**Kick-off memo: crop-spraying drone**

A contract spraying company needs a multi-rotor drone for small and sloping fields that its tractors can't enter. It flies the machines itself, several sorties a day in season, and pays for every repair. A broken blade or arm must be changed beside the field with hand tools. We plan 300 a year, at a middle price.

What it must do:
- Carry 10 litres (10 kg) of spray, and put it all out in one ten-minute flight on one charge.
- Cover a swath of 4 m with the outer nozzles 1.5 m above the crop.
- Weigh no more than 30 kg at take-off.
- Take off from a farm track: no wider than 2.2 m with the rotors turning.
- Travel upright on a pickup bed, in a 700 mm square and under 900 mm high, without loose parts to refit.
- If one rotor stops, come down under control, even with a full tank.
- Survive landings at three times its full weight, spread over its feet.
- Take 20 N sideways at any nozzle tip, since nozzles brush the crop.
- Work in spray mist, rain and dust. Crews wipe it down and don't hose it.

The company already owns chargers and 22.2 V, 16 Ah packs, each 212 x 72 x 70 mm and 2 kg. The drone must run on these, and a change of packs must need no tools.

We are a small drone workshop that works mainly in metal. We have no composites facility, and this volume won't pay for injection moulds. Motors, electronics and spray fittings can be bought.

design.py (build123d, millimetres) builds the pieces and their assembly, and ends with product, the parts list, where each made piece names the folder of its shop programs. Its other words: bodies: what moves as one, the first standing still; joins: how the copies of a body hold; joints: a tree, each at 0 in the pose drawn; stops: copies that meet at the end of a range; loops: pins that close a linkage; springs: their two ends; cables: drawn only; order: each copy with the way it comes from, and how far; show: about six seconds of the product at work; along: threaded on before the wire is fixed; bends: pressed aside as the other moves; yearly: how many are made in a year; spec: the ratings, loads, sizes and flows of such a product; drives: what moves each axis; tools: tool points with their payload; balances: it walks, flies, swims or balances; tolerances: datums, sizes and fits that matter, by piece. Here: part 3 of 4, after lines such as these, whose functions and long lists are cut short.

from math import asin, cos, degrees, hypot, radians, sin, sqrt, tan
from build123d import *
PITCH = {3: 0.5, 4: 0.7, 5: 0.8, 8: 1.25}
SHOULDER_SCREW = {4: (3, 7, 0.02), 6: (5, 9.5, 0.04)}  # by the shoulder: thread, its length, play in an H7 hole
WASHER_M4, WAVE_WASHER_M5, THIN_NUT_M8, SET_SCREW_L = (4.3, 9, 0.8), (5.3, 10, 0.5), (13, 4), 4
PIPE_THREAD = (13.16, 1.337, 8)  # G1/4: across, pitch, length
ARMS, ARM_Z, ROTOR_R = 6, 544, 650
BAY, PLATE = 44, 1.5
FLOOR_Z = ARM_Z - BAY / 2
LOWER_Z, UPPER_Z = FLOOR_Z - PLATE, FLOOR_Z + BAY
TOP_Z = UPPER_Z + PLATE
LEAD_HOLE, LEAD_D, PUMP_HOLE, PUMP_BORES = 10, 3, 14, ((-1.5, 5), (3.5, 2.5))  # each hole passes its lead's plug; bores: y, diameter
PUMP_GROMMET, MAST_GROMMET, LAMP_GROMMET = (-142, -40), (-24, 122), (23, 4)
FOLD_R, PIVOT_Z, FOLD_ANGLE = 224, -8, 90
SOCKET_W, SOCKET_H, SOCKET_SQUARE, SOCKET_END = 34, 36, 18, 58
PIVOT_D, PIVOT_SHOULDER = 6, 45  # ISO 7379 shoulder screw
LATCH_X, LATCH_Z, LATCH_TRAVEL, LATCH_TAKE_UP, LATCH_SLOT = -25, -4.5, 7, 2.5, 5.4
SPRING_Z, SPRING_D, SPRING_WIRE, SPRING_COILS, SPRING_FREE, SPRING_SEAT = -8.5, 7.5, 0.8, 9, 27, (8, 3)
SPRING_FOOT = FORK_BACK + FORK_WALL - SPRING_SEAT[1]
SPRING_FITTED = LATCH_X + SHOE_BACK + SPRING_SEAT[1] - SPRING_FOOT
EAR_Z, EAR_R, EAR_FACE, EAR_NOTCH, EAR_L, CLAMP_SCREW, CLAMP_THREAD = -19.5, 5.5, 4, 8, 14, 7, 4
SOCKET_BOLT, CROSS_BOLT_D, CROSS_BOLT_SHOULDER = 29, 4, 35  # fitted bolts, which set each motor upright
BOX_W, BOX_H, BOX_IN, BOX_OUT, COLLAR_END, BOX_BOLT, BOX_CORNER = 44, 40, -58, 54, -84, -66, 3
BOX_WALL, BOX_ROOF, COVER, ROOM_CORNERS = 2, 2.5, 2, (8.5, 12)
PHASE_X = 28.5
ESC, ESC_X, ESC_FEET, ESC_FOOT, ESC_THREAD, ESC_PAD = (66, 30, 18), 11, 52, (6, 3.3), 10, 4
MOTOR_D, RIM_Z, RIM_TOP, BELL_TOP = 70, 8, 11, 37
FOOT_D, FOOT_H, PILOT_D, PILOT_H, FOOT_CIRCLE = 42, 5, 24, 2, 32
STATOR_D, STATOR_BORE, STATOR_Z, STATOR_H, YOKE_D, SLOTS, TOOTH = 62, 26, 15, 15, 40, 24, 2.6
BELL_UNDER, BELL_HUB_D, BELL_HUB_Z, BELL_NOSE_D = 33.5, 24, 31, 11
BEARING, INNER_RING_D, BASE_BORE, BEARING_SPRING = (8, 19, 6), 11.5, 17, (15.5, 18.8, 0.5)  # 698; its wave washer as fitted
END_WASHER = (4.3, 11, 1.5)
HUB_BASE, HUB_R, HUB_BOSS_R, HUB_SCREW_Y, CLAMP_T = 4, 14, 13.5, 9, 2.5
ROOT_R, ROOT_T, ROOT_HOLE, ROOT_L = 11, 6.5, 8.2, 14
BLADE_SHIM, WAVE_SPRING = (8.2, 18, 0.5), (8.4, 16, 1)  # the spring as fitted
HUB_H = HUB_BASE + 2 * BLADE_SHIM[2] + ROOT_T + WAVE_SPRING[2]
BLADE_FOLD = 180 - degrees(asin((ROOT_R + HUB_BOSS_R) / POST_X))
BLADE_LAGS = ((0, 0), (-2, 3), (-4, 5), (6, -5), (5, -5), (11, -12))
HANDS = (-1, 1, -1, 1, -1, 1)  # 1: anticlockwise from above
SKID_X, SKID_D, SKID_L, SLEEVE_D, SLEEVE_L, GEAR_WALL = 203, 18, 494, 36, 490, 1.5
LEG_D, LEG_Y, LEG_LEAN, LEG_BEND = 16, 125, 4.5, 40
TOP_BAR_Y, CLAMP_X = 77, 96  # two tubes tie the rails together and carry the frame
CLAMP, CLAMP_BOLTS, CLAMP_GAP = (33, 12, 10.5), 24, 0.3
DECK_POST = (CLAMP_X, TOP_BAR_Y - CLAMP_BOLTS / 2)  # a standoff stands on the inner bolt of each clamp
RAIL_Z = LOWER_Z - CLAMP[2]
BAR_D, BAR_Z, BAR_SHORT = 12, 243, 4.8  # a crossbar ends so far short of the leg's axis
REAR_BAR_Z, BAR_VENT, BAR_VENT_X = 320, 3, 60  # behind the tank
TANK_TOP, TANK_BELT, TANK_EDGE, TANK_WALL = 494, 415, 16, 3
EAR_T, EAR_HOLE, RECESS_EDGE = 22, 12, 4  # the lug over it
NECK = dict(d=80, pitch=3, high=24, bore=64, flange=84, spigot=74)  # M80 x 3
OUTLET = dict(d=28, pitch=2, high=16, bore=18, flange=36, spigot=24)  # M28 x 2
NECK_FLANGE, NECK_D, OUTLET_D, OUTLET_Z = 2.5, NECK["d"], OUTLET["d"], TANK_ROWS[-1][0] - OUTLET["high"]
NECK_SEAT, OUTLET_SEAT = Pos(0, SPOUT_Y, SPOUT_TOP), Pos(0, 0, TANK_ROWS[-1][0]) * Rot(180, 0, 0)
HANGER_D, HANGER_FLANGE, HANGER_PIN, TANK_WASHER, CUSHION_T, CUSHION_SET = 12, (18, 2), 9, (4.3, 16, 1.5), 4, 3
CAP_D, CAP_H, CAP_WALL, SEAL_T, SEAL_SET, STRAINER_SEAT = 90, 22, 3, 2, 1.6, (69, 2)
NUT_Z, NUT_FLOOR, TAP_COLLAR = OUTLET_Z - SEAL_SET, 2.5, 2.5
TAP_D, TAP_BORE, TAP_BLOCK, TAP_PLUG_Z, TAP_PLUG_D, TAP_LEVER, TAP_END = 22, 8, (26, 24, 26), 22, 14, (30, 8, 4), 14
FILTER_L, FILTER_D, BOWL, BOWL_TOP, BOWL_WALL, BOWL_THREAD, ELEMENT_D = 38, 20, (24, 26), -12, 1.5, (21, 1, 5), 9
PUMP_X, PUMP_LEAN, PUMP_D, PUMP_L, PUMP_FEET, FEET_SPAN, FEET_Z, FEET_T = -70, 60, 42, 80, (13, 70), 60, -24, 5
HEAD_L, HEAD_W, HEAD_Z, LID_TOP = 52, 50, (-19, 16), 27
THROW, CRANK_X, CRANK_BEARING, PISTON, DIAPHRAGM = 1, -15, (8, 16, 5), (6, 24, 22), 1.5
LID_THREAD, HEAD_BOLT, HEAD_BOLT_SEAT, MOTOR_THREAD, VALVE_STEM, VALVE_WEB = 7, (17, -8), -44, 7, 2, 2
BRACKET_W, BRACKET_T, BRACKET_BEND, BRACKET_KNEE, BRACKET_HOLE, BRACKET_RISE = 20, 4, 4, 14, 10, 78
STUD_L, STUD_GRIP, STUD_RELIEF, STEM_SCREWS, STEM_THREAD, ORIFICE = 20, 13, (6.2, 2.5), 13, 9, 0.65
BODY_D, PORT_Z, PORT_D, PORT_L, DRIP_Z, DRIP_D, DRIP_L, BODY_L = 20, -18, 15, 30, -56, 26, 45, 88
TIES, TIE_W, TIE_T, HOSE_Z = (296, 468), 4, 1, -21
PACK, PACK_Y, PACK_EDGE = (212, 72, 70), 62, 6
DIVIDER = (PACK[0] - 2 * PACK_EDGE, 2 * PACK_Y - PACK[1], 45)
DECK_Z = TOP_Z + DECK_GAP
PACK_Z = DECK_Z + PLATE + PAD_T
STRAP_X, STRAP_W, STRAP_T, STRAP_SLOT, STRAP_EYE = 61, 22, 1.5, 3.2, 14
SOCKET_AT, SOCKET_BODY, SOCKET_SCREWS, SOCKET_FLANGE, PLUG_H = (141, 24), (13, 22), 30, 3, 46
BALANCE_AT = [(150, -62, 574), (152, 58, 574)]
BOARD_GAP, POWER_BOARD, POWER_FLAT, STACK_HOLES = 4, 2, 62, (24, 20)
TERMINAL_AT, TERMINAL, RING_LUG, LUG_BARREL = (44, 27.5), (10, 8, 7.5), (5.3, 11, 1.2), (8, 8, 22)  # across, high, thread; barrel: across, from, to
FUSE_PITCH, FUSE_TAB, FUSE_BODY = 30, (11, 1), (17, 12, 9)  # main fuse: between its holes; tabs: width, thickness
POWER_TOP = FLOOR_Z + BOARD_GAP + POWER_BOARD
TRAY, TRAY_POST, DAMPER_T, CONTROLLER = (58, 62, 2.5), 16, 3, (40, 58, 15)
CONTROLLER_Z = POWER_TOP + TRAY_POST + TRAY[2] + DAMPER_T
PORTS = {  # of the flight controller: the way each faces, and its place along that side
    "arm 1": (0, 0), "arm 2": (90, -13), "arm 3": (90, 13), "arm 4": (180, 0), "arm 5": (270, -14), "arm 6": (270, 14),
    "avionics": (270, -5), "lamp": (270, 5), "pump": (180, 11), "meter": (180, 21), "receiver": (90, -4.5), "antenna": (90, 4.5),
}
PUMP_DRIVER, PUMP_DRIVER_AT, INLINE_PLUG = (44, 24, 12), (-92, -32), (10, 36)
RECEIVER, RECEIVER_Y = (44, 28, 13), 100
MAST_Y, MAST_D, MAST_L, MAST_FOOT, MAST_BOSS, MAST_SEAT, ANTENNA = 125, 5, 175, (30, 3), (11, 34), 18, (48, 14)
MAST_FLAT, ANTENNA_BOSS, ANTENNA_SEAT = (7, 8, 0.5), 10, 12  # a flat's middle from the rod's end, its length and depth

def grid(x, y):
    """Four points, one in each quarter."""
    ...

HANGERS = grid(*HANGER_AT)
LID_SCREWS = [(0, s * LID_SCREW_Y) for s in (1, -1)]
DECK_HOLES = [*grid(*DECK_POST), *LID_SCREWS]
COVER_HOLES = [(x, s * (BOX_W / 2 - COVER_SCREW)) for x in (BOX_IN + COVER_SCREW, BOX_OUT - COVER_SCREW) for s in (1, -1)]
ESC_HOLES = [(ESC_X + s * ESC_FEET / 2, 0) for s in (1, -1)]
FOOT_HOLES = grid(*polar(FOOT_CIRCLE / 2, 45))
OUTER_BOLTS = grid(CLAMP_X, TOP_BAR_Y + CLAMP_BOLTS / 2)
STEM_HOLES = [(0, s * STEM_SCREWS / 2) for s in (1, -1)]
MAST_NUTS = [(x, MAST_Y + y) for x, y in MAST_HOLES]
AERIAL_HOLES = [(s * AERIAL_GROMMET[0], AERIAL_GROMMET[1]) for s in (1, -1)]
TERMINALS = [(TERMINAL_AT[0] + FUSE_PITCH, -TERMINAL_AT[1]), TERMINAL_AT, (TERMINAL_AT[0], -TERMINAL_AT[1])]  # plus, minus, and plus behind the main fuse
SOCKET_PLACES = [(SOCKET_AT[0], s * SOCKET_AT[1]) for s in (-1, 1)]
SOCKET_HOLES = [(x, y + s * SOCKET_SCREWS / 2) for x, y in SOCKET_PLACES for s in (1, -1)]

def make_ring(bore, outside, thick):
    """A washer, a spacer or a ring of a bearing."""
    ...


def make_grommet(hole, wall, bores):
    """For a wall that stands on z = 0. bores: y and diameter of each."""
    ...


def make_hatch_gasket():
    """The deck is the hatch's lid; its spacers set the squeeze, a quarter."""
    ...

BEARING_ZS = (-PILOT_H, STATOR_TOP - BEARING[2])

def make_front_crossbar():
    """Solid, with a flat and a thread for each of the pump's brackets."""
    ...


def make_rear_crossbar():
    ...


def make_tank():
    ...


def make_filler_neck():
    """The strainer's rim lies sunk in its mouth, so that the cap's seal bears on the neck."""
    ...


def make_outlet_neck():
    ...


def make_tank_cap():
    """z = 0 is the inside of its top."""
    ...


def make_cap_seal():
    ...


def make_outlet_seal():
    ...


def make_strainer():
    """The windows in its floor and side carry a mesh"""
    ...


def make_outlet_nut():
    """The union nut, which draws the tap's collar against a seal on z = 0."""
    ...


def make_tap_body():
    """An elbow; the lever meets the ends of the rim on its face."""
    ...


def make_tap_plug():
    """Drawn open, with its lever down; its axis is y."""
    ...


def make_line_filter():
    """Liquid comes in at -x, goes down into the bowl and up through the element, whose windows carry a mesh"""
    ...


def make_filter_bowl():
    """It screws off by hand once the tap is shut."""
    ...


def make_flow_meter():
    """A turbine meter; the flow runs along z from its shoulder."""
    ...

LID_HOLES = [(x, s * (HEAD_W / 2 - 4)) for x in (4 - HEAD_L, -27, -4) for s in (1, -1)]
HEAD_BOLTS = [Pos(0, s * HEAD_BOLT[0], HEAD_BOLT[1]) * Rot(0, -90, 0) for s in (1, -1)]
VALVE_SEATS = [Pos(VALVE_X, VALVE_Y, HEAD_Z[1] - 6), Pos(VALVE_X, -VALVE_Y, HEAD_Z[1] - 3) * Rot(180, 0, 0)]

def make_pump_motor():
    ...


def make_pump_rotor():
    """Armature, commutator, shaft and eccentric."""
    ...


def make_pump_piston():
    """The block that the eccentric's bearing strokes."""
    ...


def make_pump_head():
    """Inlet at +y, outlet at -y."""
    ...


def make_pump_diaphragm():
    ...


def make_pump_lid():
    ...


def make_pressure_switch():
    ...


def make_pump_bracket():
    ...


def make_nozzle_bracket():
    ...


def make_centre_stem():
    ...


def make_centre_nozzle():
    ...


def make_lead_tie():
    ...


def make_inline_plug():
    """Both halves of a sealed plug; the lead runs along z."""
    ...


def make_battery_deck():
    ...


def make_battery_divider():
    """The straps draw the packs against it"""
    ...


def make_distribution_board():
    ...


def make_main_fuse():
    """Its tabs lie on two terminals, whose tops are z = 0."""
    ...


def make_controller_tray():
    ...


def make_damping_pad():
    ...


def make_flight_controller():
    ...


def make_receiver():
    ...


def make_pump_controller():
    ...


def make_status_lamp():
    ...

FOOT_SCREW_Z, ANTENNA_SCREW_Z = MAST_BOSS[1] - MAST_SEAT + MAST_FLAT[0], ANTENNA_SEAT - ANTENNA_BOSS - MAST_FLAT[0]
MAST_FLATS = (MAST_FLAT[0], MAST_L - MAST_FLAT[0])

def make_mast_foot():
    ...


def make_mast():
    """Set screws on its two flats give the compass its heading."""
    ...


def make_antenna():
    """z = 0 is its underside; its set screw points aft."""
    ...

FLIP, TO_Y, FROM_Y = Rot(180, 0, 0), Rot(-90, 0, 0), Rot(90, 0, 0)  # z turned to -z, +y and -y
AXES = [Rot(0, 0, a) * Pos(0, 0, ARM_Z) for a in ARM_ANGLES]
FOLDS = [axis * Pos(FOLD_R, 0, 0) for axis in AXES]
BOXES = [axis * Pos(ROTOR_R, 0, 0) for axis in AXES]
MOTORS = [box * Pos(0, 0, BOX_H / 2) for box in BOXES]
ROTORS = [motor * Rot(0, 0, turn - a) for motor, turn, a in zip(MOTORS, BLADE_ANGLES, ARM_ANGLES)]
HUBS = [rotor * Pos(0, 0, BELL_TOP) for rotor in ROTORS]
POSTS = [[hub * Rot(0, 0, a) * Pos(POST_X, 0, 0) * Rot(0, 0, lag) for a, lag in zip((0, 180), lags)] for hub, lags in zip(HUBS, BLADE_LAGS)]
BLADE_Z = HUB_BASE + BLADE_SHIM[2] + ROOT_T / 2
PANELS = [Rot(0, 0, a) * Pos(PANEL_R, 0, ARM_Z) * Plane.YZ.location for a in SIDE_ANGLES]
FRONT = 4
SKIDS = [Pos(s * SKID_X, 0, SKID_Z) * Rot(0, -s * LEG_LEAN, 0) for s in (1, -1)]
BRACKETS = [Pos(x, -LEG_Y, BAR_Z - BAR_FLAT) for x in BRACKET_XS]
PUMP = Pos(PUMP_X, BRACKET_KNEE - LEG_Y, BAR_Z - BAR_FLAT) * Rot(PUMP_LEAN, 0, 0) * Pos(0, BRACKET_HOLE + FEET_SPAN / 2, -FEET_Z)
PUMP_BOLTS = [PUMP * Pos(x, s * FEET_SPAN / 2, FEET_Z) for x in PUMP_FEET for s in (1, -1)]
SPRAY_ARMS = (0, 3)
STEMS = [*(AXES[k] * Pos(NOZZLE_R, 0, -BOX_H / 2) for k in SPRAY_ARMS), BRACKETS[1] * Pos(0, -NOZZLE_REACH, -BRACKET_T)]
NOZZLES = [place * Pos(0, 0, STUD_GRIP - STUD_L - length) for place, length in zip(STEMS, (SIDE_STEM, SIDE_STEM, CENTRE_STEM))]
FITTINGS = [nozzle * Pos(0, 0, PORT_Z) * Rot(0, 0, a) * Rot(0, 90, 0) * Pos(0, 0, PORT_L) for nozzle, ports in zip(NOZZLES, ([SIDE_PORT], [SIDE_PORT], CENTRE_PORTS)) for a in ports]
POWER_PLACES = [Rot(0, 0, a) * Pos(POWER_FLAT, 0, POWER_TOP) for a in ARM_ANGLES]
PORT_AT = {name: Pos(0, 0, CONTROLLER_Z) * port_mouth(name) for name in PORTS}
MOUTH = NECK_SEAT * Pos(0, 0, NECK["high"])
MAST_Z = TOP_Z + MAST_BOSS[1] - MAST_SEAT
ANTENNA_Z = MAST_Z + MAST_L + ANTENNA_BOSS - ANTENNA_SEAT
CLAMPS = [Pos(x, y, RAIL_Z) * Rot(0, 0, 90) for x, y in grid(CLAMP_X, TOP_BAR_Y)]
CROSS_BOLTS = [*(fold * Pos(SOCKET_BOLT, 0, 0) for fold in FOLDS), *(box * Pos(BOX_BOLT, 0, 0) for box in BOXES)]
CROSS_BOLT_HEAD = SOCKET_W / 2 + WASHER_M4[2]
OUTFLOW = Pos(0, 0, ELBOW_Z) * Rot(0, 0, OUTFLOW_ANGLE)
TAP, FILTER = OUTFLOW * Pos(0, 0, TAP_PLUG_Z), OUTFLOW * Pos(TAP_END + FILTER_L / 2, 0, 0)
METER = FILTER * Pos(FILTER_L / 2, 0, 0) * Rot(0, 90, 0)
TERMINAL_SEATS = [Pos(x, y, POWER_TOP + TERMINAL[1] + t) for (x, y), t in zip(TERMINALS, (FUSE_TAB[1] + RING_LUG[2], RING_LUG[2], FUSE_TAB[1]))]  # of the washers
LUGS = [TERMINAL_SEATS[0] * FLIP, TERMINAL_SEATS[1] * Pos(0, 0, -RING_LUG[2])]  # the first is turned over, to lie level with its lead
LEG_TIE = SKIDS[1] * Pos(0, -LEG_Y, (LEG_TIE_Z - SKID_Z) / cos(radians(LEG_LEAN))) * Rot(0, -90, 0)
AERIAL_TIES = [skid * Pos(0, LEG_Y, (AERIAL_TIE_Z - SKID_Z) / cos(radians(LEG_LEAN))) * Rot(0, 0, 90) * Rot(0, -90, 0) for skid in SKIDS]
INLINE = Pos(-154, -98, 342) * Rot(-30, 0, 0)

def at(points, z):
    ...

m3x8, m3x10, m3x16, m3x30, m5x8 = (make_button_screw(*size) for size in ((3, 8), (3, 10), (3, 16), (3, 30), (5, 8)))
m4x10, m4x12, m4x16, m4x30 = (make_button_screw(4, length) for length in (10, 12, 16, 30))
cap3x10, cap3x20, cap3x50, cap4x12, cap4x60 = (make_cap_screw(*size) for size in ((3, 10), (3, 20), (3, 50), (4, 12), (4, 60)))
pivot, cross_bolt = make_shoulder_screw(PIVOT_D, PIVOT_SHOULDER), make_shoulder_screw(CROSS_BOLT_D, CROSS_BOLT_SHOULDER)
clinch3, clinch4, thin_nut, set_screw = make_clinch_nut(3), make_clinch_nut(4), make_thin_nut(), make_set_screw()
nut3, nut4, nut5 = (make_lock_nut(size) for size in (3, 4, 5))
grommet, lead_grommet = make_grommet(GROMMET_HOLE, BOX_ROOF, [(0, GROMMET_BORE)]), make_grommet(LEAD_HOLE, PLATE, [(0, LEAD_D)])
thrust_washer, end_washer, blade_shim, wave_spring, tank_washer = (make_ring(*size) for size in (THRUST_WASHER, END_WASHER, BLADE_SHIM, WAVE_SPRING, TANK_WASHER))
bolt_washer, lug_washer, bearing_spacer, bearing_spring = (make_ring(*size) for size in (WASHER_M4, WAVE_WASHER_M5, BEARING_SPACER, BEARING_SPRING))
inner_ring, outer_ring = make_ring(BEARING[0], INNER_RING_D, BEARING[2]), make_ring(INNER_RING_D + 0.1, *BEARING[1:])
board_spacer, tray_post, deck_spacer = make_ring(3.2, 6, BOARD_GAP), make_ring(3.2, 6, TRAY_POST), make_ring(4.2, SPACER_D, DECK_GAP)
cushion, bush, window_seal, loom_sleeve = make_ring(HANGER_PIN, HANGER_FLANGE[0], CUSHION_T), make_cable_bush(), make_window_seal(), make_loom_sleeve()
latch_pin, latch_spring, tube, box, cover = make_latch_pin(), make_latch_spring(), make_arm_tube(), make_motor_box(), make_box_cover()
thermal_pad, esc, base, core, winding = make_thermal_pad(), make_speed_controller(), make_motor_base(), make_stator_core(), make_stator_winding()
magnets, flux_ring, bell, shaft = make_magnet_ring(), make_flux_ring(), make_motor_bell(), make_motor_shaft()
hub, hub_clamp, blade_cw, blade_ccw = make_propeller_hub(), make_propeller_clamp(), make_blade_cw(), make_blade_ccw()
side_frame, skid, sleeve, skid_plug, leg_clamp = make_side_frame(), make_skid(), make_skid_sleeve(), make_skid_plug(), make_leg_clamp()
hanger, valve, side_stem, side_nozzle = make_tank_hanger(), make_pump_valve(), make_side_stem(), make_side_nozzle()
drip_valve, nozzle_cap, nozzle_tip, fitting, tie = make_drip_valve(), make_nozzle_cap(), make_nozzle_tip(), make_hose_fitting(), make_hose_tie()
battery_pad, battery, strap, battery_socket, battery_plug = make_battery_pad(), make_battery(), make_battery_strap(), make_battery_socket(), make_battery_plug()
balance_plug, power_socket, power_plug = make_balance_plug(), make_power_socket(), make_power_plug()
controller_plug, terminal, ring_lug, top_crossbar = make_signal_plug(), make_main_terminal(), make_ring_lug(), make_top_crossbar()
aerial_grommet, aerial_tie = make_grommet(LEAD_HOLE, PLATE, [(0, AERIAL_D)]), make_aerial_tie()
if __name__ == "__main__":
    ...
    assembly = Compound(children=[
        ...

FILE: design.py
        *[place * Pos(0, CROSS_BOLT_HEAD, 0) * TO_Y * cross_bolt for place in CROSS_BOLTS[:ARMS]],  # Socket bolt
        *[place * Pos(0, CROSS_BOLT_HEAD, 0) * TO_Y * cross_bolt for place in CROSS_BOLTS[ARMS:]],  # Box bolt
        *[place * Pos(0, CROSS_BOLT_HEAD - CROSS_BOLT_SHOULDER, 0) * FROM_Y * nut3 for place in CROSS_BOLTS],  # Arm nut
        *[fold * Pos(SOCKET_END - CLAMP_SCREW, EAR_FACE, EAR_Z) * TO_Y * cap4x12 for fold in FOLDS],  # Clamp screw
        *[place * Pos(COLLAR_END + CLAMP_SCREW, -EAR_FACE, EAR_Z) * FROM_Y * cap4x12 for place in BOXES],  # Clamp screw
        *[place * box for place in BOXES],  # Motor box
        *[place * Pos(0, 0, -BOX_H / 2) * cover for place in BOXES],  # Box cover
        *[place * hole * FLIP * m3x10 for place in BOXES for hole in at(COVER_HOLES, -BOX_H / 2)],  # Cover screw
        *[place * Pos(ESC_X, 0, COVER - BOX_H / 2) * thermal_pad for place in BOXES],  # Thermal pad
        *[place * Pos(ESC_X, 0, COVER + ESC_FOOT[1] - BOX_H / 2) * esc for place in BOXES],  # Speed controller
        *[place * hole * FLIP * m3x10 for place in BOXES for hole in at(ESC_HOLES, -BOX_H / 2)],  # Controller screw
        *[motor * Pos(PHASE_X, 0, -BOX_ROOF) * grommet for motor in MOTORS],  # Grommet
        Pos(*PUMP_GROMMET, LOWER_Z) * make_grommet(PUMP_HOLE, PLATE, PUMP_BORES),  # Pump grommet-1
        Pos(*MAST_GROMMET, UPPER_Z) * lead_grommet,  # Lead grommet-1
        PANELS[FRONT] * Pos(*LAMP_GROMMET) * lead_grommet,  # Lead grommet-2
        *[place * aerial_grommet for place in at(AERIAL_HOLES, LOWER_Z)],  # Aerial grommet
        *[motor * base for motor in MOTORS],  # Motor base
        *[motor * hole * FLIP * cap3x10 for motor in MOTORS for hole in at(FOOT_HOLES, -BOX_ROOF)],  # Motor screw
        *[motor * core for motor in MOTORS],  # Motor stator
        *[motor * winding for motor in MOTORS],  # Stator winding
        *[motor * Pos(0, 0, z) * outer_ring for motor in MOTORS for z in BEARING_ZS],  # Bearing outer ring
        *[motor * Pos(0, 0, z) * inner_ring for motor in MOTORS for z in BEARING_ZS],  # Bearing inner ring
        *[motor * Pos(0, 0, BEARING[2] - PILOT_H) * bearing_spacer for motor in MOTORS],  # Bearing spacer
        *[motor * Pos(0, 0, BEARING_ZS[1] - BEARING_SPRING[2]) * bearing_spring for motor in MOTORS],  # Bearing spring
        *[rotor * magnets for rotor in ROTORS],  # Rotor magnets
        *[rotor * flux_ring for rotor in ROTORS],  # Flux ring
        *[rotor * bell for rotor in ROTORS],  # Motor bell
        *[rotor * shaft for rotor in ROTORS],  # Motor shaft
        *[rotor * Pos(0, 0, -PILOT_H) * FLIP * end_washer for rotor in ROTORS],  # End washer
        *[rotor * Pos(0, 0, -PILOT_H - END_WASHER[2]) * FLIP * m4x10 for rotor in ROTORS],  # Shaft screw
        *[place * hub for place in HUBS],  # Propeller hub
        *[post * Pos(0, 0, HUB_BASE) * blade_shim for pair in POSTS for post in pair],  # Root shim
        *[post * Pos(0, 0, BLADE_Z) * blade_cw for pair, hand in zip(POSTS, HANDS) if hand < 0 for post in pair],  # Propeller blade CW
        *[post * Pos(0, 0, BLADE_Z) * blade_ccw for pair, hand in zip(POSTS, HANDS) if hand > 0 for post in pair],  # Propeller blade CCW
        *[post * Pos(0, 0, BLADE_Z + ROOT_T / 2) * blade_shim for pair in POSTS for post in pair],  # Root shim
        *[post * Pos(0, 0, HUB_H - WAVE_SPRING[2]) * wave_spring for pair in POSTS for post in pair],  # Wave spring
        *[place * Pos(0, 0, HUB_H) * hub_clamp for place in HUBS],  # Hub clamp plate
        *[post * Pos(0, 0, HUB_H + CLAMP_T) * m4x10 for pair in POSTS for post in pair],  # Post screw
        *[place * Pos(0, s * HUB_SCREW_Y, HUB_H + CLAMP_T) * cap3x20 for place in HUBS for s in (1, -1)],  # Hub screw
        *[place * side_frame for place in SKIDS],  # Side frame
        *[place * skid for place in SKIDS],  # Skid
        Pos(0, -LEG_Y, BAR_Z) * make_front_crossbar(),  # Front crossbar-1
        Pos(0, LEG_Y, REAR_BAR_Z) * make_rear_crossbar(),  # Rear crossbar-1
        *[Pos(0, s * TOP_BAR_Y, RAIL_Z) * top_crossbar for s in (-1, 1)],  # Top crossbar
        *[place * sleeve for place in SKIDS],  # Skid sleeve
        *[place * way * Pos(0, 0, SKID_L / 2) * skid_plug for place in SKIDS for way in (TO_Y, FROM_Y)],  # Skid plug
        *[place * leg_clamp for place in CLAMPS],  # Leg clamp
        *[place * FLIP * leg_clamp for place in CLAMPS],  # Leg clamp
        *[place * FLIP * m4x30 for place in at(OUTER_BOLTS + grid(*DECK_POST), RAIL_Z - CLAMP[2])],  # Leg bolt
        LEG_TIE * make_lead_tie(),  # Lead tie-1
        *[place * aerial_tie for place in AERIAL_TIES],  # Aerial tie
        INLINE * make_inline_plug(),  # Pump plug-1
        make_tank(),  # Tank-1
        NECK_SEAT * make_filler_neck(),  # Filler neck-1
        OUTLET_SEAT * make_outlet_neck(),  # Outlet neck-1
        *[place * cushion for place in at(HANGERS, TANK_TOP)],  # Tank cushion
        *[place * hanger for place in at(HANGERS, TANK_TOP)],  # Tank hanger
        *[place * FLIP * tank_washer for place in at(HANGERS, TANK_TOP - EAR_T)],  # Tank washer
        *[place * FLIP * cap4x60 for place in at(HANGERS, TANK_TOP - EAR_T - TANK_WASHER[2])],  # Tank bolt
        MOUTH * Pos(0, 0, -STRAINER_SEAT[1]) * make_strainer(),  # Filler strainer-1
        MOUTH * make_cap_seal(),  # Cap seal-1
        MOUTH * Pos(0, 0, SEAL_SET) * make_tank_cap(),  # Tank cap-1
        Pos(0, 0, NUT_Z) * make_outlet_seal(),  # Outlet seal-1
        Pos(0, 0, NUT_Z) * make_outlet_nut(),  # Outlet nut-1
        OUTFLOW * make_tap_body(),  # Tap body-1
        TAP * make_tap_plug(),  # Tap plug-1
        FILTER * make_line_filter(),  # Line filter-1
        FILTER * Pos(0, 0, BOWL_TOP) * make_filter_bowl(),  # Filter bowl-1
        METER * make_flow_meter(),  # Flow meter-1
        BRACKETS[0] * make_pump_bracket(),  # Pump bracket-1
        BRACKETS[1] * make_nozzle_bracket(),  # Nozzle bracket-1
        *[place * Pos(0, 0, -BRACKET_T) * FLIP * m4x12 for place in BRACKETS],  # Bracket bolt
        *[place * Pos(0, 0, FEET_T) * m4x16 for place in PUMP_BOLTS],  # Pump bolt
        *[place * Pos(0, 0, -BRACKET_T) * FLIP * nut4 for place in PUMP_BOLTS],  # Pump nut
        PUMP * make_pump_motor(),  # Pump motor-1
        PUMP * make_pump_rotor(),  # Pump armature-1
        PUMP * Pos(CRANK_X - CRANK_BEARING[2] / 2, THROW, 0) * Rot(0, 90, 0) * make_ring(*CRANK_BEARING),  # Eccentric bearing-1
        PUMP * Pos(CRANK_X, 0, 0) * make_pump_piston(),  # Pump piston-1
        PUMP * make_pump_head(),  # Pump head-1
        *[PUMP * place * Pos(0, 0, -HEAD_BOLT_SEAT) * cap3x50 for place in HEAD_BOLTS],  # Pump head bolt
        *[PUMP * place * valve for place in VALVE_SEATS],  # Check valve
        PUMP * make_pump_diaphragm(),  # Pump diaphragm-1
        PUMP * make_pump_lid(),  # Pump lid-1
        *[PUMP * place * m3x16 for place in at(LID_HOLES, LID_TOP)],  # Pump lid screw
        PUMP * make_pressure_switch(),  # Pressure switch-1
        *[place * side_stem for place in STEMS[:2]],  # Side stem
        STEMS[2] * make_centre_stem(),  # Centre stem-1
        *[place * hole * m3x10 for place, t in zip(STEMS, (COVER, COVER, BRACKET_T)) for hole in at(STEM_HOLES, t)],  # Stem screw
        *[place * thin_nut for place in NOZZLES],  # Nozzle nut
        *[place * side_nozzle for place in NOZZLES[:2]],  # Side nozzle
        NOZZLES[2] * make_centre_nozzle(),  # Centre nozzle-1
        *[place * Pos(0, 0, DRIP_Z) * Rot(0, -90, 0) * drip_valve for place in NOZZLES],  # Anti-drip valve
        *[place * nozzle_cap for place in NOZZLES],  # Nozzle cap
        *[place * nozzle_tip for place in NOZZLES],  # Nozzle tip
        *[place * fitting for place in FITTINGS],  # Hose fitting
        *[AXES[k] * Pos(r, 0, 0) * tie for k in SPRAY_ARMS for r in TIES],  # Hose tie
        Pos(0, 0, TOP_Z) * make_hatch_gasket(),  # Hatch gasket-1
        *[place * deck_spacer for place in at(DECK_HOLES, TOP_Z)],  # Deck spacer
        Pos(0, 0, DECK_Z) * make_battery_deck(),  # Battery deck-1
        *[place * m4x16 for place in at(grid(*DECK_POST), DECK_Z + PLATE)],  # Deck screw
        *[place * m4x12 for place in at(LID_SCREWS, DECK_Z + PLATE)],  # Lid screw
        *[Rot(0, 0, a) * Pos(0, PACK_Y, DECK_Z + PLATE) * battery_pad for a in (180, 0)],  # Battery pad
        Pos(0, 0, DECK_Z + PLATE + DIVIDER[2] / 2) * make_battery_divider(),  # Battery divider-1
        *[Pos(0, s * PACK_Y, PACK_Z) * battery for s in (-1, 1)],  # Battery
        *[Pos(s * STRAP_X, 0, DECK_Z) * strap for s in (-1, 1)],  # Battery strap
        *[place * battery_socket for place in at(SOCKET_PLACES, TOP_Z)],  # Battery socket
        *[place * m3x10 for place in at(SOCKET_HOLES, TOP_Z + SOCKET_FLANGE)],  # Socket screw
        *[place * FLIP * nut3 for place in at(SOCKET_HOLES, UPPER_Z)],  # Socket nut
        *[place * battery_plug for place in at(SOCKET_PLACES, TOP_Z + SOCKET_FLANGE)],  # Battery plug
        *[Pos(*place) * balance_plug for place in BALANCE_AT],  # Balance plug
        *[place * board_spacer for place in at(grid(*STACK_HOLES), FLOOR_Z)],  # Board spacer
        Pos(0, 0, FLOOR_Z + BOARD_GAP) * make_distribution_board(),  # Distribution board-1
        *[place * terminal for place in at(TERMINALS, POWER_TOP)],  # Main terminal
        Pos(TERMINAL_AT[0] + FUSE_PITCH / 2, -TERMINAL_AT[1], POWER_TOP + TERMINAL[1]) * make_main_fuse(),  # Main fuse-1
        *[place * ring_lug for place in LUGS],  # Ring lug
        *[place * lug_washer for place in TERMINAL_SEATS],  # Lug washer
        *[place * Pos(0, 0, WAVE_WASHER_M5[2]) * m5x8 for place in TERMINAL_SEATS],  # Terminal screw
        Pos(*PUMP_DRIVER_AT, FLOOR_Z) * make_pump_controller(),  # Pump controller-1
        *[place * power_socket for place in POWER_PLACES],  # Power socket
        *[place * power_plug for place in POWER_PLACES],  # Power plug
        *[place * tray_post for place in at(grid(*STACK_HOLES), POWER_TOP)],  # Tray post
        Pos(0, 0, POWER_TOP + TRAY_POST) * make_controller_tray(),  # Controller tray-1
        *[place * m3x30 for place in at(grid(*STACK_HOLES), POWER_TOP + TRAY_POST + TRAY[2])],  # Tray screw
        Pos(0, 0, CONTROLLER_Z - DAMPER_T) * make_damping_pad(),  # Damping pad-1
        Pos(0, 0, CONTROLLER_Z) * make_flight_controller(),  # Flight controller-1
        *[place * controller_plug for place in PORT_AT.values()],  # Signal plug
        Pos(0, RECEIVER_Y, FLOOR_Z) * make_receiver(),  # Radio receiver-1
        PANELS[FRONT] * Pos(0, 0, PLATE) * make_status_lamp(),  # Status lamp-1
        Pos(0, MAST_Y, TOP_Z) * make_mast_foot(),  # Mast foot-1
        *[place * m3x8 for place in at(MAST_NUTS, TOP_Z + MAST_FOOT[1])],  # Mast screw
        *[Pos(0, MAST_Y + MAST_D / 2 - MAST_FLAT[2] + SET_SCREW_L, MAST_Z + z) * TO_Y * set_screw for z in MAST_FLATS],  # Mast set screw
        Pos(0, MAST_Y, MAST_Z) * make_mast(),  # Mast-1
        Pos(0, MAST_Y, ANTENNA_Z) * make_antenna(),  # GNSS antenna-1
    ])


# ---- The product
def point(place, x=0.0, y=0.0, z=0.0):
    return [round(v, 3) for v in (place * Pos(x, y, z)).position]


def way(place, x, y, z):
    return [round(v, 5) for v in ((place * Pos(x, y, z)).position - place.position).normalized()]


def some(piece, k, count=1, after=0):
    """The copies of a piece that belong to arm k, which has count of them."""
    return [f"{piece}-{after + k * count + i + 1}" for i in range(count)]


def every(piece, count, after=0):
    return some(piece, 0, count, after)


def one(piece, k):
    return f"{piece}-{k + 1}"

def blades(k):
    return some("Propeller blade CCW" if HANDS[k] > 0 else "Propeller blade CW", k // 2, 2)


def made(folder, material, finish, *threads):
    return {"folder": folder, "material": material, "finish": finish, **({"threads": list(threads)} if threads else {})}


def bought(name, finish="stainless steel", grams=None, material=None, threads=None):
    return {k: v for k, v in dict(bought=name, finish=finish, grams=grams, material=material, threads=threads).items() if v}


def thread(male, d, pitch, start, end, x=0, y=0):
    return {"male": male, "d": d, "pitch": pitch, "from": [x, y, start], "to": [x, y, end]}


def thread_at(male, d, pitch, place, length):
    """From the place's origin along its -z."""
    return {"male": male, "d": d, "pitch": pitch, "from": point(place), "to": point(place, z=-length)}


def pipe_thread(male, place):
    return thread_at(male, *PIPE_THREAD[:2], place, PIPE_THREAD[2] + 0.5 * (not male))


def shoulder_screw(name, d, shoulder, grams):
    size, length, _ = SHOULDER_SCREW[d]
    return bought(name, grams=grams, material="stainless steel 304", threads=[thread(True, size, PITCH[size], -shoulder, -shoulder - length)])


def put(copies, place=Pos(), side=(0, 0, 1), travel=40):
    return {"put": [copies] if isinstance(copies, str) else copies, "from": way(place, *side), "travel": travel}


def lead(d, finish, *stations):
    """A cable through stations (body, place, point, direction)."""
    return {"d": d, "finish": finish, "through": [[body, point(place, *p), way(place, *w)] for body, place, p, w in stations]}


def fixed(d, finish, *stations):
    return lead(d, finish, *(("frame", Pos(), p, w) for p, w in stations))


X, Y, Z, NX, NY, NZ = (1, 0, 0), (0, 1, 0), (0, 0, 1), (-1, 0, 0), (0, -1, 0), (0, 0, -1)
LAMINATE, ALLOY, CARBON, BLACK, SILVER = "phenolic laminate", "aluminium 6061-T6", "#26282b plastic", "#17181a anodised aluminium", "#e4e6e6 anodised aluminium"
CHARCOAL, PALE, RED_WIRE, BLACK_WIRE, HOSE = "#26282b anodised aluminium", "#e4e6e6 paint", "#c8202c rubber", "black rubber", "#dcdcd4 plastic"
PUMP_UNIT = "diaphragm pump 12 V 40 W, 3.5 L/min, 4.8 bar, brushed motor with suppressor and pressure switch"
NOZZLE_UNIT = "anti-drip spray nozzle with a brass M8 insert and a 110-01 flat fan tip"
MOTOR_UNIT = "brushless outrunner motor 6215, 180 rpm/V, 44.4 V 2000 W, balanced, 14 AWG leads with bullet plugs"
BLADE_UNIT = "folding propeller blade 23.5 x 7.5 inch, {}, carbon-filled nylon, sold in weighed pairs"
TAP_UNIT, FILTER_UNIT = "angle tap with friction seats, M28 x 2 union nut to G1/4", "line filter G1/4, 50 mesh, with a screw-on bowl"
PACK_UNIT = "lithium polymer pack 6S 22.2 V 16 Ah 25 C with protection board, thermistor and balance lead"
STATOR_PARTS, ROTOR_PARTS = ("Motor base", "Motor stator", "Stator winding", "Bearing spring"), ("Motor bell", "Rotor magnets", "Flux ring", "Motor shaft", "Bearing spacer", "End washer", "Shaft screw")
PUMP_PARTS = ["Pump motor-1", "Pump armature-1", "Eccentric bearing-1", "Pump piston-1", "Pump head-1", *every("Check valve", 2), "Pump diaphragm-1", "Pump lid-1", "Pressure switch-1"]
NOZZLE_PARTS = [[body, one("Anti-drip valve", n), one("Nozzle cap", n), one("Nozzle tip", n)] for n, body in enumerate(("Side nozzle-1", "Side nozzle-2", "Centre nozzle-1"))]
FLOOR_NUTS, LEG_NUTS = every("Clinch nut", 4), every("Large clinch nut", 4)
TOP_NUTS = [*every("Clinch nut", len(MAST_NUTS), 4), *every("Large clinch nut", len(LID_SCREWS), 4)]
CROSSBARS = ["Front crossbar-1", "Rear crossbar-1", *every("Top crossbar", 2)]
FITTINGS_OF = [["Hose fitting-1"], ["Hose fitting-2"], every("Hose fitting", 3, 2)]

pieces = {
    "Lower plate": made("lower_plate", ALLOY, CHARCOAL),
    "Upper plate": made("upper_plate", ALLOY, CHARCOAL),
    "Side panel": made("side_panel", LAMINATE, CARBON),
    "Front panel": made("front_panel", LAMINATE, CARBON),
    "Battery deck": made("battery_deck", ALLOY, CHARCOAL),
    "Hatch gasket": made("hatch_gasket", "foam", "black foam"),  # closed-cell EPDM, as is the next
    "Window seal": made("window_seal", "foam", "black foam"),
    "Controller tray": made("controller_tray", LAMINATE, CARBON),
    "Standoff": made("standoff", ALLOY, "#4a101a anodised aluminium"),
    "Root fork": made("root_fork", ALLOY, "#4a101a anodised aluminium"),
    "Arm socket": made("arm_socket", ALLOY, BLACK),
    "Latch shoe": made("latch_shoe", "acetal (POM)", "black plastic"),
    "Latch spring": made("latch_spring", "stainless steel 304", "stainless steel"),
    "Arm tube": made("arm_tube", ALLOY, CHARCOAL),
    "Cable bush": made("cable_bush", "acetal (POM)", "black plastic"),
    "Motor box": made("motor_box", ALLOY, BLACK),
    "Box cover": made("box_cover", "aluminium 5052-H32", BLACK),
    "Thermal pad": made("thermal_pad", "silicone", "#8fa3b5 rubber"),  # a filled grade that conducts heat
    "Propeller hub": made("propeller_hub", "aluminium 7075-T6", BLACK),
    "Hub clamp plate": made("hub_clamp_plate", ALLOY, BLACK),
    "Side frame": made("side_frame", "aluminium 6061-T4", PALE),
    "Skid": made("skid", ALLOY, PALE),
    "Front crossbar": made("front_crossbar", ALLOY, PALE),
    "Rear crossbar": made("rear_crossbar", ALLOY, PALE),
    "Top crossbar": made("top_crossbar", ALLOY, PALE),
    "Skid sleeve": made("skid_sleeve", "foam", "#d22846 foam"),
    "Leg clamp": made("leg_clamp", ALLOY, BLACK),
    "Tank": made("tank", "HDPE", "#f1f0ea plastic"),
    **{name: made(folder, "HDPE", "#f1f0ea plastic", thread(True, n["d"], n["pitch"], n["high"], NECK_FLANGE + 1.5 * n["pitch"]))
       for name, folder, n in (("Filler neck", "filler_neck", NECK), ("Outlet neck", "outlet_neck", OUTLET))},
    "Tank hanger": made("tank_hanger", ALLOY, BLACK),
    "Cap seal": made("cap_seal", "rubber EPDM", "black rubber"),
    "Outlet seal": made("outlet_seal", "rubber EPDM", "black rubber"),
    "Pump bracket": made("pump_bracket", "aluminium 5052-H32", BLACK),
    "Nozzle bracket": made("nozzle_bracket", "aluminium 5052-H32", BLACK),
    "Side stem": made("side_stem", ALLOY, BLACK),
    "Centre stem": made("centre_stem", ALLOY, BLACK),
    "Battery pad": made("battery_pad", "foam", "black foam"),
    "Battery divider": made("battery_divider", "foam", "black foam"),
    "Damping pad": made("damping_pad", "foam", "grey foam"),
    "Mast foot": made("mast_foot", ALLOY, BLACK),
    "Mast": made("mast", "aluminium 7075-T6", BLACK),
    "Distribution board": made("distribution_board", "FR4", "green plastic"),
    # Every screw in tapped metal is set with thread lock.
    **{name: bought("ISO7380 M3x8") for name in ("Fork screw", "Mast screw")},
    **{name: bought("ISO7380 M3x10") for name in ("Cover screw", "Controller screw", "Stem screw", "Socket screw")},
    **{name: bought("ISO7380 M4x10") for name in ("Standoff screw", "Post screw")},
    **{name: bought("ISO7380 M4x12") for name in ("Bracket bolt", "Lid screw")},
    **{name: bought("ISO7380 M4x16") for name in ("Deck screw", "Pump bolt")},
    **{name: bought("ISO10511 M3") for name in ("Arm nut", "Socket nut")},
    **{name: shoulder_screw("shoulder screw 4 x 35, M3, stainless", CROSS_BOLT_D, CROSS_BOLT_SHOULDER, 4.5) for name in ("Socket bolt", "Box bolt")},
    "Pump lid screw": bought("ISO7380 M3x16"),
    "Tray screw": bought("ISO7380 M3x30"),
    "Leg bolt": bought("ISO7380 M4x30"),
    "Terminal screw": bought("ISO7380 M5x8"),
    "Motor screw": bought("ISO4762 M3x10"),
    "Clamp screw": bought("ISO4762 M4x12"),
    "Hub screw": bought("ISO4762 M3x20"),
    "Pump head bolt": bought("ISO4762 M3x50"),
    "Tank bolt": bought("ISO4762 M4x60"),
    "Mast set screw": bought("ISO4026 M3x4"),
    "Clinch nut": bought("CLINCH M3"),
    "Large clinch nut": bought("CLINCH M4"),
    "Nozzle nut": bought("ISO4035 M8"),
    "Bolt washer": bought("ISO7089 M4"),
    "Lug washer": bought("DIN137 M5"),
    "Pump nut": bought("ISO10511 M4"),
    "Pivot nut": bought("ISO7040 M5"),
    "Latch pin": bought("centre-grooved pin ISO 8742 5 x 60, stainless", material="stainless steel 303"),
    "Thrust washer": bought("polyurethane friction washer 6.4 x 17 x 2, 80 Shore A", "black rubber", material="TPU"),  # the pair brakes the arm with about 2.6 N m, and keeps it folded
    "Wave spring": bought("wave spring washer 8.4 x 16 x 0.25, stainless, free height 1.25, 60 N at 1", grams=0.3, material="stainless spring steel 301"),
    "Fold pivot": shoulder_screw("shoulder screw ISO 7379 6 x 45, stainless", PIVOT_D, PIVOT_SHOULDER, 14),
    "Tank washer": bought("wide washer 4.3 x 16 x 1.5, stainless", material="stainless steel 304"),
    "Tank cushion": bought("closed-cell foam washer 9 x 18 x 4", "black foam", material="foam"),
    "Root shim": bought("nylon shim washer 8.2 x 18 x 0.5", "white plastic", material="PA6"),
    "Deck spacer": bought("aluminium spacer 4.2 x 8 x 3", BLACK, material=ALLOY),
    "Board spacer": bought("nylon spacer 3.2 x 6 x 4", "white plastic", material="PA6"),
    "Tray post": bought("nylon spacer 3.2 x 6 x 16", "white plastic", material="PA6"),
    "Grommet": bought("rubber grommet for an 11 mm hole", "black rubber", material="rubber EPDM"),
    "Lead grommet": bought("split rubber grommet for a 10 mm hole and a 3 mm lead", "black rubber", material="rubber EPDM"),
    "Aerial grommet": bought("split rubber grommet for a 10 mm hole and a 1.2 mm lead", "black rubber", material="rubber EPDM"),
    "Pump grommet": bought("split rubber grommet for a 14 mm hole and two leads", "black rubber", material="rubber EPDM"),
    "Loom sleeve": bought("braided polyester sleeve 8 mm", "black fabric", 3, "fabric"),
    "Skid plug": bought("ribbed rubber tube plug for 18 x 1.5", "black rubber", material="rubber EPDM"),
    "Speed controller": bought("brushless speed controller 12S 44.4 V 60 A, sensorless, potted", "#2b2d31 plastic", 70,
                               threads=[thread(False, 3, PITCH[3], -ESC_FOOT[1], ESC_THREAD - ESC_FOOT[1], x - ESC_X) for x, _ in ESC_HOLES]),
    "Pump controller": bought("brushed pump controller 12S 44.4 V to 12 V 10 A, servo pulse input, soft start and current limit, potted", "#2b2d31 plastic", 30),
    "Motor base": bought(MOTOR_UNIT, SILVER, 54, ALLOY, [thread(False, 3, PITCH[3], 0, RIM_Z, *hole) for hole in FOOT_HOLES]),
    "Motor stator": bought(MOTOR_UNIT, "#3f5a4a paint", 125, "electrical steel M270-35A"),
    "Stator winding": bought(MOTOR_UNIT, "copper", 65, "copper"),
    "Rotor magnets": bought(MOTOR_UNIT, "nickel", 42),
    "Flux ring": bought(MOTOR_UNIT, "black paint", 48, "mild steel S235"),
    "Motor bell": bought(MOTOR_UNIT, BLACK, 30, "aluminium 7075-T6", [thread(False, 3, PITCH[3], BELL_TOP, BELL_HUB_Z, 0, s * HUB_SCREW_Y) for s in (1, -1)]),
    "Motor shaft": bought(MOTOR_UNIT, grams=15, material="stainless steel 420"),
    "Bearing spacer": bought(MOTOR_UNIT, SILVER, 1.5, ALLOY),
    **{name: bought(MOTOR_UNIT, grams=grams, material="stainless steel 420") for name, grams in (("Bearing inner ring", 2.5), ("Bearing outer ring", 4.7))},
    **{name: bought(MOTOR_UNIT, grams=grams, material="stainless steel 304") for name, grams in (("Bearing spring", 0.2), ("End washer", 1), ("Shaft screw", 1.4))},
    **{f"Propeller blade {hand}": bought(BLADE_UNIT.format(words), "#1c1d20 plastic", 33, "PA6-GF30") for hand, words in (("CW", "clockwise"), ("CCW", "anticlockwise"))},
    "Filler strainer": bought("filler strainer basket 80 mm", "white plastic", 14, "PP"),
    "Tank cap": bought("vented tank cap 80 mm", "#1f62c4 plastic", 38, "PP", [thread(False, NECK_D, NECK["pitch"], 0, CAP_WALL - CAP_H)]),
    "Outlet nut": bought(TAP_UNIT, "#8a5a24 plastic", 8, "PP", [thread(False, OUTLET_D, OUTLET["pitch"], 0, 12)]),
    "Tap body": bought(TAP_UNIT, "black plastic", 20, "PP", [pipe_thread(True, Pos(TAP_END, 0, 0) * Rot(0, -90, 0))]),
    "Tap plug": bought(TAP_UNIT, "black plastic", 5, "acetal (POM)"),
    "Line filter": bought(FILTER_UNIT, "black plastic", 14, "PP", [
        *(pipe_thread(False, Pos(s * FILTER_L / 2, 0, 0) * Rot(0, s * 90, 0)) for s in (1, -1)), thread(True, *BOWL_THREAD[:2], BOWL_TOP, BOWL_TOP - BOWL_THREAD[2])]),
    "Filter bowl": bought(FILTER_UNIT, "black plastic", 4, "PP", [thread(False, *BOWL_THREAD[:2], 0, -BOWL_THREAD[2] - 1)]),
    "Flow meter": bought("Hall flow meter 5 V, G1/4 to 12 mm push-in", "black plastic", 14, "acetal (POM)", [pipe_thread(True, Pos())]),
    "Pump motor": bought(PUMP_UNIT, "#2a2a2c paint", 190, threads=[thread_at(False, 3, PITCH[3], place, MOTOR_THREAD) for place in HEAD_BOLTS]),
    "Pump armature": bought(PUMP_UNIT, "copper", 105),
    "Eccentric bearing": bought(PUMP_UNIT, grams=4),
    "Pump piston": bought(PUMP_UNIT, "black plastic", 4, "PA6-GF30"),
    "Pump head": bought(PUMP_UNIT, "#e6e4d4 plastic", 70, "PP", [thread(False, 3, PITCH[3], HEAD_Z[1], HEAD_Z[1] - LID_THREAD, *hole) for hole in LID_HOLES]),
    "Check valve": bought(PUMP_UNIT, "black rubber", 0.2, "rubber EPDM"),
    "Pump diaphragm": bought(PUMP_UNIT, "#e8d9a0 rubber", 4, "rubber EPDM"),
    "Pump lid": bought(PUMP_UNIT, "#e6e4d4 plastic", 22, "PP"),
    "Pressure switch": bought(PUMP_UNIT, "black plastic", 20),
    **{name: bought(NOZZLE_UNIT, "black plastic", 32, "PP", [thread(False, 8, PITCH[8], 0, -STUD_GRIP - 1.5)]) for name in ("Side nozzle", "Centre nozzle")},
    "Anti-drip valve": bought(NOZZLE_UNIT, "black plastic", 9, "PP"),
    "Nozzle cap": bought(NOZZLE_UNIT, "#1fb877 plastic", 6, "PP"),
    "Nozzle tip": bought(NOZZLE_UNIT, grams=5, material="stainless steel 316"),
    "Hose fitting": bought(NOZZLE_UNIT, grams=8, material="stainless steel 316"),
    **{name: bought("cable tie 4 x 200", "white plastic", material="PA6") for name in ("Hose tie", "Lead tie", "Aerial tie")},
    "Pump plug": bought("sealed two-pole inline plug, 15 A, both halves", "black plastic", 6),
    "Battery": bought(PACK_UNIT, "#eef0f2 plastic", 2000),
    "Battery plug": bought("two-pole anti-spark battery plug, 150 A lasting, 300 A for 30 s", "#c8202c plastic", 22),
    "Battery socket": bought("two-pole panel socket, 150 A lasting, 300 A for 30 s", "#c8202c plastic", 14),
    "Main terminal": bought("board power terminal M5, 16 pins, 250 A", "tin", 6, "brass C360", [thread(False, 5, PITCH[5], TERMINAL[1], TERMINAL[1] - TERMINAL[2])]),
    "Ring lug": bought("ring lug M5 for 8 AWG, with heat-shrink sleeve", "tin", 4, "copper"),
    "Main fuse": bought("bolt-in strip fuse 200 A, slow, 58 V DC, M5 holes 30 apart", "white plastic", 6),
    "Balance plug": bought("balance plug JST-XH 7 pins with grip", "white plastic", 3),
    "Battery strap": bought("two-part hook-and-loop strap 22 x 560", "black fabric", 16, "fabric"),
    "Power socket": bought("board socket XT60PW-F, 60 A", "#e8b818 plastic", 4),
    "Power plug": bought("cable plug XT60-M, 60 A", "#e8b818 plastic", 4),
    "Flight controller": bought("spraying flight controller 5 V 2 W with gyros, accelerometers and barometer", "#303236 plastic", 60),
    "Signal plug": bought("keyed signal plug, 1.25 mm pitch", "white plastic", 0.3),
    "Radio receiver": bought("2.4 GHz receiver and data link 5 V 1 W, serial bus, with two aerials on coaxial leads", "#303236 plastic", 20),
    "Status lamp": bought("status LED module 5 V 0.5 W", "white plastic", 10),
    "GNSS antenna": bought("GNSS antenna with compass 5 V 0.3 W", "#f2f2ee plastic", 35, threads=[thread_at(False, 3, PITCH[3], Pos(0, MAST_BOSS[0] / 2, ANTENNA_SCREW_Z) * TO_Y, (MAST_BOSS[0] - MAST_D) / 2)]),
}

bodies = {"frame": ["Lower plate-1"], "pump shaft": ["Pump armature-1", "Eccentric bearing-1"], "pump piston": ["Pump piston-1"], "tap": ["Tap plug-1"]}
joins, springs, cables, groups = [], [], [], []
stops = [{"joint": "tap", "at": end, "between": ["Tap plug-1", "Tap body-1"]} for end in (0, 90)]
joints = [
    {"name": "pump", "type": "hinge", "on": "frame", "moves": "pump shaft", "at": point(PUMP), "axis": X},
    {"name": "pump stroke", "type": "slide", "on": "frame", "moves": "pump piston", "at": point(PUMP, CRANK_X), "axis": way(PUMP, *Z), "range": [-THROW, THROW]},
    {"name": "tap", "type": "hinge", "on": "frame", "moves": "tap", "at": point(TAP), "axis": way(TAP, *NY), "range": [0, 90], "holds_by": ["Tap plug-1", "Tap body-1"]},
]
drives = [{"joint": "pump", "by": ["Pump motor-1", "Pump armature-1"], "rated": 0.09, "peak": 0.28, "speed": 18000, "brake": False}]  # 4 bar asks 0.08 on average, 0.25 at the middle of the stroke

for k, (fold, box_at, motor) in enumerate(zip(FOLDS, BOXES, MOTORS)):
    n = k + 1
    arm, rotor = f"arm {n}", f"rotor {n}"
    nuts, clamps, washers = ([one(piece, k), one(piece, k + ARMS)] for piece in ("Arm nut", "Clamp screw", "Bolt washer"))
    standing = [*(one(piece, k) for piece in STATOR_PARTS), *some("Bearing outer ring", k, 2)]
    turning = [*(one(piece, k) for piece in ROTOR_PARTS), *some("Bearing inner ring", k, 2)]
    upper_shims = some("Root shim", k, 2, 2 * ARMS)
    spray = SPRAY_ARMS.index(k) if k in SPRAY_ARMS else None
    stem_parts = [] if spray is None else [[one("Side stem", spray)], some("Stem screw", spray, 2)]
    bodies[f"latch {n}"] = [one("Latch shoe", k), one("Latch pin", k)]
    bodies[arm] = [
        *(one(piece, k) for piece in ("Arm socket", "Cable bush", "Arm tube", "Loom sleeve", "Socket bolt", "Box bolt", "Motor box", "Box cover", "Thermal pad", "Speed controller", "Grommet")),
        *some("Thrust washer", k, 2), *some("Cover screw", k, 4), *some("Controller screw", k, 2), *some("Motor screw", k, 4), *standing, *nuts, *clamps, *washers, *sum(stem_parts, []),
        *([] if spray is None else [*NOZZLE_PARTS[spray], *FITTINGS_OF[spray], *some("Hose tie", spray, 2), one("Nozzle nut", spray)]),
    ]
    bodies[rotor] = [
        *turning, one("Propeller hub", k), one("Hub clamp plate", k),
        *(copy for piece in ("Root shim", "Wave spring", "Post screw", "Hub screw") for copy in some(piece, k, 2)), *upper_shims,
    ]
    joints += [
        {"name": f"latch {n}", "type": "slide", "on": "frame", "moves": f"latch {n}", "at": point(fold, LATCH_X, 0, LATCH_Z), "axis": way(fold, *NX), "range": [0, LATCH_TRAVEL]},
        {"name": f"fold {n}", "type": "hinge", "on": "frame", "moves": arm, "at": point(fold, z=PIVOT_Z), "axis": way(fold, *Y), "range": [0, FOLD_ANGLE],
         "after": {f"latch {n}": LATCH_TRAVEL}, "holds_by": [one("Latch pin", k), one("Arm socket", k)]},  # wedged open; folded, the thrust washers hold it
        {"name": rotor, "type": "hinge", "on": arm, "moves": rotor, "at": point(motor, z=STATOR_Z), "axis": [0, 0, HANDS[k]]},
    ]
    stops += [{"joint": f"latch {n}", "at": end, "between": [one("Latch pin", k), one(piece, k)]} for end, piece in ((0, "Arm socket"), (LATCH_TRAVEL, "Root fork"))]
    stops += [{"joint": f"fold {n}", "at": end, "between": [one("Arm socket", k), one("Root fork", k)]} for end in (0, FOLD_ANGLE)]
    for side, post, lag, blade, shim in zip("ab", POSTS[k], BLADE_LAGS[k], blades(k), upper_shims):
        name, ends = f"blade {n}{side}", [round(s * BLADE_FOLD - lag, 1) for s in (-1, 1)]
        bodies[name] = [blade]
        joints.append({"name": name, "type": "hinge", "on": rotor, "moves": name, "at": point(post, z=BLADE_Z), "axis": Z, "range": ends, "holds_by": [shim, blade]})
        stops += [{"joint": name, "at": end, "between": [blade, one("Propeller hub", k)]} for end in ends]
    drives.append({"joint": rotor, "by": [one("Motor stator", k), one("Rotor magnets", k)], "rated": 1.2, "peak": 2.5, "speed": 36000, "brake": False})
    springs.append({"copy": one("Latch spring", k), "from": ["frame", point(fold, SPRING_FOOT, 0, SPRING_Z)], "to": [f"latch {n}", point(fold, SPRING_FOOT + SPRING_FITTED, 0, SPRING_Z)]})
    joins += [
        [one("Latch pin", k), one("Latch shoe", k), "press"],
        [one("Arm tube", k), one("Arm socket", k), "clamp"], [one("Arm tube", k), one("Motor box", k), "clamp"],
        [one("Window seal", k), one("Root fork", k), "glue"], *([one("Loom sleeve", k), one(bolt, k), "rests"] for bolt in ("Socket bolt", "Box bolt")),
        [one("Power socket", k), "Distribution board-1", "solder"], [one("Power plug", k), one("Power socket", k), "press"],  # plugs hold by their sprung contacts
    ]
    groups += [
        {"group": f"cover {n}", "steps": [
            {"put": [one("Box cover", k)]}, *(put(copy, side=side) for copy, side in zip(stem_parts, (NZ, Z))), put(one("Thermal pad", k)), put(one("Speed controller", k)),
            put(some("Controller screw", k, 2), side=NZ)]},
        {"group": f"socket {n}", "steps": [{"put": [one("Arm socket", k)]}, put(one("Cable bush", k), fold, X, 60)]},
        {"group": arm, "steps": [
            {"put": [one("Motor box", k)]}, put(one("Grommet", k)), put(standing + turning), put(some("Motor screw", k, 4), side=NZ, travel=60),
            put(one("Arm tube", k), fold, NX, 60), put(washers[1], fold, Y), put(one("Box bolt", k), fold, Y, 60), put(nuts[1], fold, NY), put(clamps[1], fold, NY),
            put(one("Loom sleeve", k), fold, NX, 380),
            put(f"@socket {n}", fold, NX, 60), put(washers[0], fold, Y), put(one("Socket bolt", k), fold, Y, 60), put(nuts[0], fold, NY), put(clamps[0], fold, Y),
            *(put(washer, fold, side) for washer, side in zip(some("Thrust washer", k, 2), (Y, NY))),
            put(f"@cover {n}", side=NZ), put(some("Cover screw", k, 4), side=NZ)]},
    ]

joins += [
    *([nut, "Lower plate-1", "press"] for nut in FLOOR_NUTS + LEG_NUTS), *([nut, "Upper plate-1", "press"] for nut in TOP_NUTS),
    *([terminal, "Distribution board-1", "solder"] for terminal in every("Main terminal", 3)), ["Lead tie-1", "Side frame-2", "tie"],
    *([one("Aerial tie", s), one("Side frame", s), "tie"] for s in (0, 1)),
    *([one("Side frame", s), other, "weld"] for s in (0, 1) for other in (one("Skid", s), *CROSSBARS)),  # TIG
    *([one("Skid sleeve", s), one("Skid", s), "glue"] for s in (0, 1)),
    *([plug, one("Skid", s), "press"] for s in (0, 1) for plug in some("Skid plug", s, 2)),
    *([copy, one("Arm tube", k), "tie"] for s, k in enumerate(SPRAY_ARMS) for copy in some("Hose tie", s, 2)),
    *([copy, "Battery deck-1", "glue"] for copy in (*every("Battery pad", 2), "Battery divider-1")),  # double-sided tape
    *([strap, other, "tie"] for strap in every("Battery strap", 2) for other in (*every("Battery", 2), "Battery deck-1")),  # closed by hook and loop, opened at each change of packs
    *([one("Battery plug", s), one("Battery socket", s), "press"] for s in (0, 1)),  # pulled by hand, held by their sprung contacts
    ["Filler neck-1", "Tank-1", "weld"], ["Outlet neck-1", "Tank-1", "weld"],  # spin-welded by friction
    *([valve, "Pump head-1", "press"] for valve in every("Check valve", 2)),  # buttoned through their webs
    ["Damping pad-1", "Controller tray-1", "glue"], ["Flight controller-1", "Damping pad-1", "glue"],  # double-sided tape
    *([plug, "Flight controller-1", "press"] for plug in every("Signal plug", len(PORTS))),  # each has a small latch
    ["Radio receiver-1", "Lower plate-1", "glue"], ["Pump controller-1", "Lower plate-1", "glue"], ["Status lamp-1", "Front panel-1", "glue"], ["Hatch gasket-1", "Upper plate-1", "glue"],  # double-sided tape
    ["Mast-1", "Mast foot-1", "glue"], ["GNSS antenna-1", "Mast-1", "glue"],
]

groups += [
    {"group": "landing frame", "steps": [
        {"put": ["Side frame-1"]}, put("Skid-1", SKIDS[0], NZ), put(CROSSBARS, side=NX), put("Side frame-2", side=NX), put("Skid-2", SKIDS[1], NZ),
        {"put": every("Skid sleeve", 2), "in_place": "opened"}, put(["Skid plug-1", "Skid plug-3"], side=Y), put(["Skid plug-2", "Skid plug-4"], side=NY),
        put(every("Leg clamp", 4))]},
    {"group": "tank", "steps": [
        {"put": ["Tank-1"]}, put("Filler neck-1"), put("Outlet neck-1", side=NZ), put(every("Tank cushion", 4)), put(every("Tank hanger", 4)), put("Filler strainer-1", travel=60), put("Cap seal-1"), put("Tank cap-1")]},
    {"group": "pump", "steps": [{"put": PUMP_PARTS}, put(every("Pump head bolt", 2), side=NX, travel=60), put(every("Pump lid screw", 6), PUMP)]},  # it is bought with these screws in
    {"group": "outlet", "steps": [{"put": ["Outlet nut-1", "Tap body-1", "Tap plug-1"]}, put(["Line filter-1", "Filter bowl-1"], OUTFLOW, X), put("Flow meter-1", OUTFLOW, X)]},
    {"group": "centre stem", "steps": [{"put": ["Nozzle bracket-1"]}, put("Centre stem-1", side=NZ), put(some("Stem screw", 2, 2))]},
    {"group": "power board", "steps": [{"put": ["Distribution board-1"]}, put(every("Power socket", ARMS) + every("Main terminal", 3))]},
    {"group": "front panel", "steps": [{"put": ["Front panel-1"]}, put("Status lamp-1", side=NY), put("Lead grommet-2", side=NY)]},
    {"group": "top", "steps": [
        {"put": ["Upper plate-1"]}, put(TOP_NUTS, side=NZ), put(every("Battery socket", 2)), put(every("Socket screw", 4)), put(every("Socket nut", 4), side=NZ),
        put(every("Standoff", len(HANGERS)), side=NZ), put(every("Standoff screw", len(HANGERS), 2)),
        put("Mast foot-1"), put(every("Mast screw", len(MAST_NUTS))), put("Mast-1"), put("GNSS antenna-1"), put(every("Mast set screw", 2), side=Y), put("Lead grommet-1")]},
]
order = [
    *groups,
    {"put": ["Lower plate-1"]}, put(FLOOR_NUTS, side=NZ), put(LEG_NUTS), put(["Pump grommet-1", *every("Aerial grommet", 2)]),
    put(every("Root fork", ARMS)), put(every("Fork screw", 4 * ARMS), side=NZ), put(every("Standoff", 2, 4)), put(every("Standoff screw", 2), side=NZ),
    put("@landing frame", side=NZ), put(every("Leg clamp", 4, 4), side=NZ), put(every("Leg bolt", 4), side=NZ), put(every("Standoff", 4, 6)), put(every("Leg bolt", 4, 4), side=NZ),
    put(every("Board spacer", 4)), put("@power board"), put(every("Tray post", 4)), put("Controller tray-1"), put(every("Tray screw", 4)),
    put("Damping pad-1"), put("Flight controller-1"), put("Radio receiver-1"), put("Pump controller-1"),
    *(step for k, fold in enumerate(FOLDS) for step in (  # each arm comes with its leads and their plugs on
        put(one("Latch spring", k), fold, X, 70), put(one("Latch shoe", k), fold, X, 60), put(one("Latch pin", k), fold, Y, 60),
        put(f"@arm {k + 1}", fold, X, 60), put(one("Fold pivot", k), fold, Y, 60), put(one("Pivot nut", k), fold, NY),
        put(one("Power plug", k), fold, X, 10), put(one("Window seal", k)))),
    put(every("Side panel", 5), travel=60), put("@front panel", travel=60),
    put("@top", travel=60), put(every("Fork screw", 4 * ARMS, 4 * ARMS)), put(every("Standoff screw", 2, 6)),
    {"put": ["@tank"], "path": [[0, 0, -25], [0, -520, 0]]}, put(every("Tank washer", 4), side=NZ, travel=150), put(every("Tank bolt", 4), side=NZ, travel=200),
    put("Outlet seal-1", side=NZ), put("@outlet", side=NZ),
    put("@centre stem", side=NZ, travel=100), put("Pump bracket-1", side=NZ, travel=100), put(every("Bracket bolt", 2), side=NZ),
    {"put": ["@pump"], "path": [[0, 0, 8], [0, -60, 25]]}, put(every("Pump bolt", 4), PUMP, travel=25), put(every("Pump nut", 4), PUMP, NZ, 12),
    put("Pump plug-1", side=NX), {"put": ["Lead tie-1", *every("Aerial tie", 2)], "in_place": "tied"},
    *(put(one("Signal plug", k), place, X, 10) for k, place in enumerate(PORT_AT.values())),  # through the hatch, as are the lugs
    put("Main fuse-1"), {"put": ["Ring lug-1"], "path": [[0, 0, 15], [-20, 0, 0], [0, 0, 40]]}, put("Ring lug-2"), put(every("Lug washer", 3)), put(every("Terminal screw", 3)),
    put("Hatch gasket-1"), put(every("Deck spacer", len(DECK_HOLES))), put("Battery deck-1"), put(every("Deck screw", 4) + every("Lid screw", 2)), put(every("Battery pad", 2)), put("Battery divider-1"),
    put(every("Nozzle nut", 3), side=NZ, travel=25), *(put(parts + fittings, side=NZ, travel=20) for parts, fittings in zip(NOZZLE_PARTS, FITTINGS_OF)), {"put": every("Hose tie", 4), "in_place": "tied"},
    put(every("Propeller hub", ARMS)), put(every("Root shim", 2 * ARMS)), put([blade for k in range(ARMS) for blade in blades(k)]),
    put(every("Root shim", 2 * ARMS, 2 * ARMS)), put(every("Wave spring", 2 * ARMS)),
    put(every("Hub clamp plate", ARMS)), put(every("Post screw", 2 * ARMS)), put(every("Hub screw", 2 * ARMS)),
    put(every("Battery", 2), travel=80), {"put": every("Battery strap", 2), "in_place": "wound"}, put(every("Battery plug", 2)), put(every("Balance plug", 2)),
]
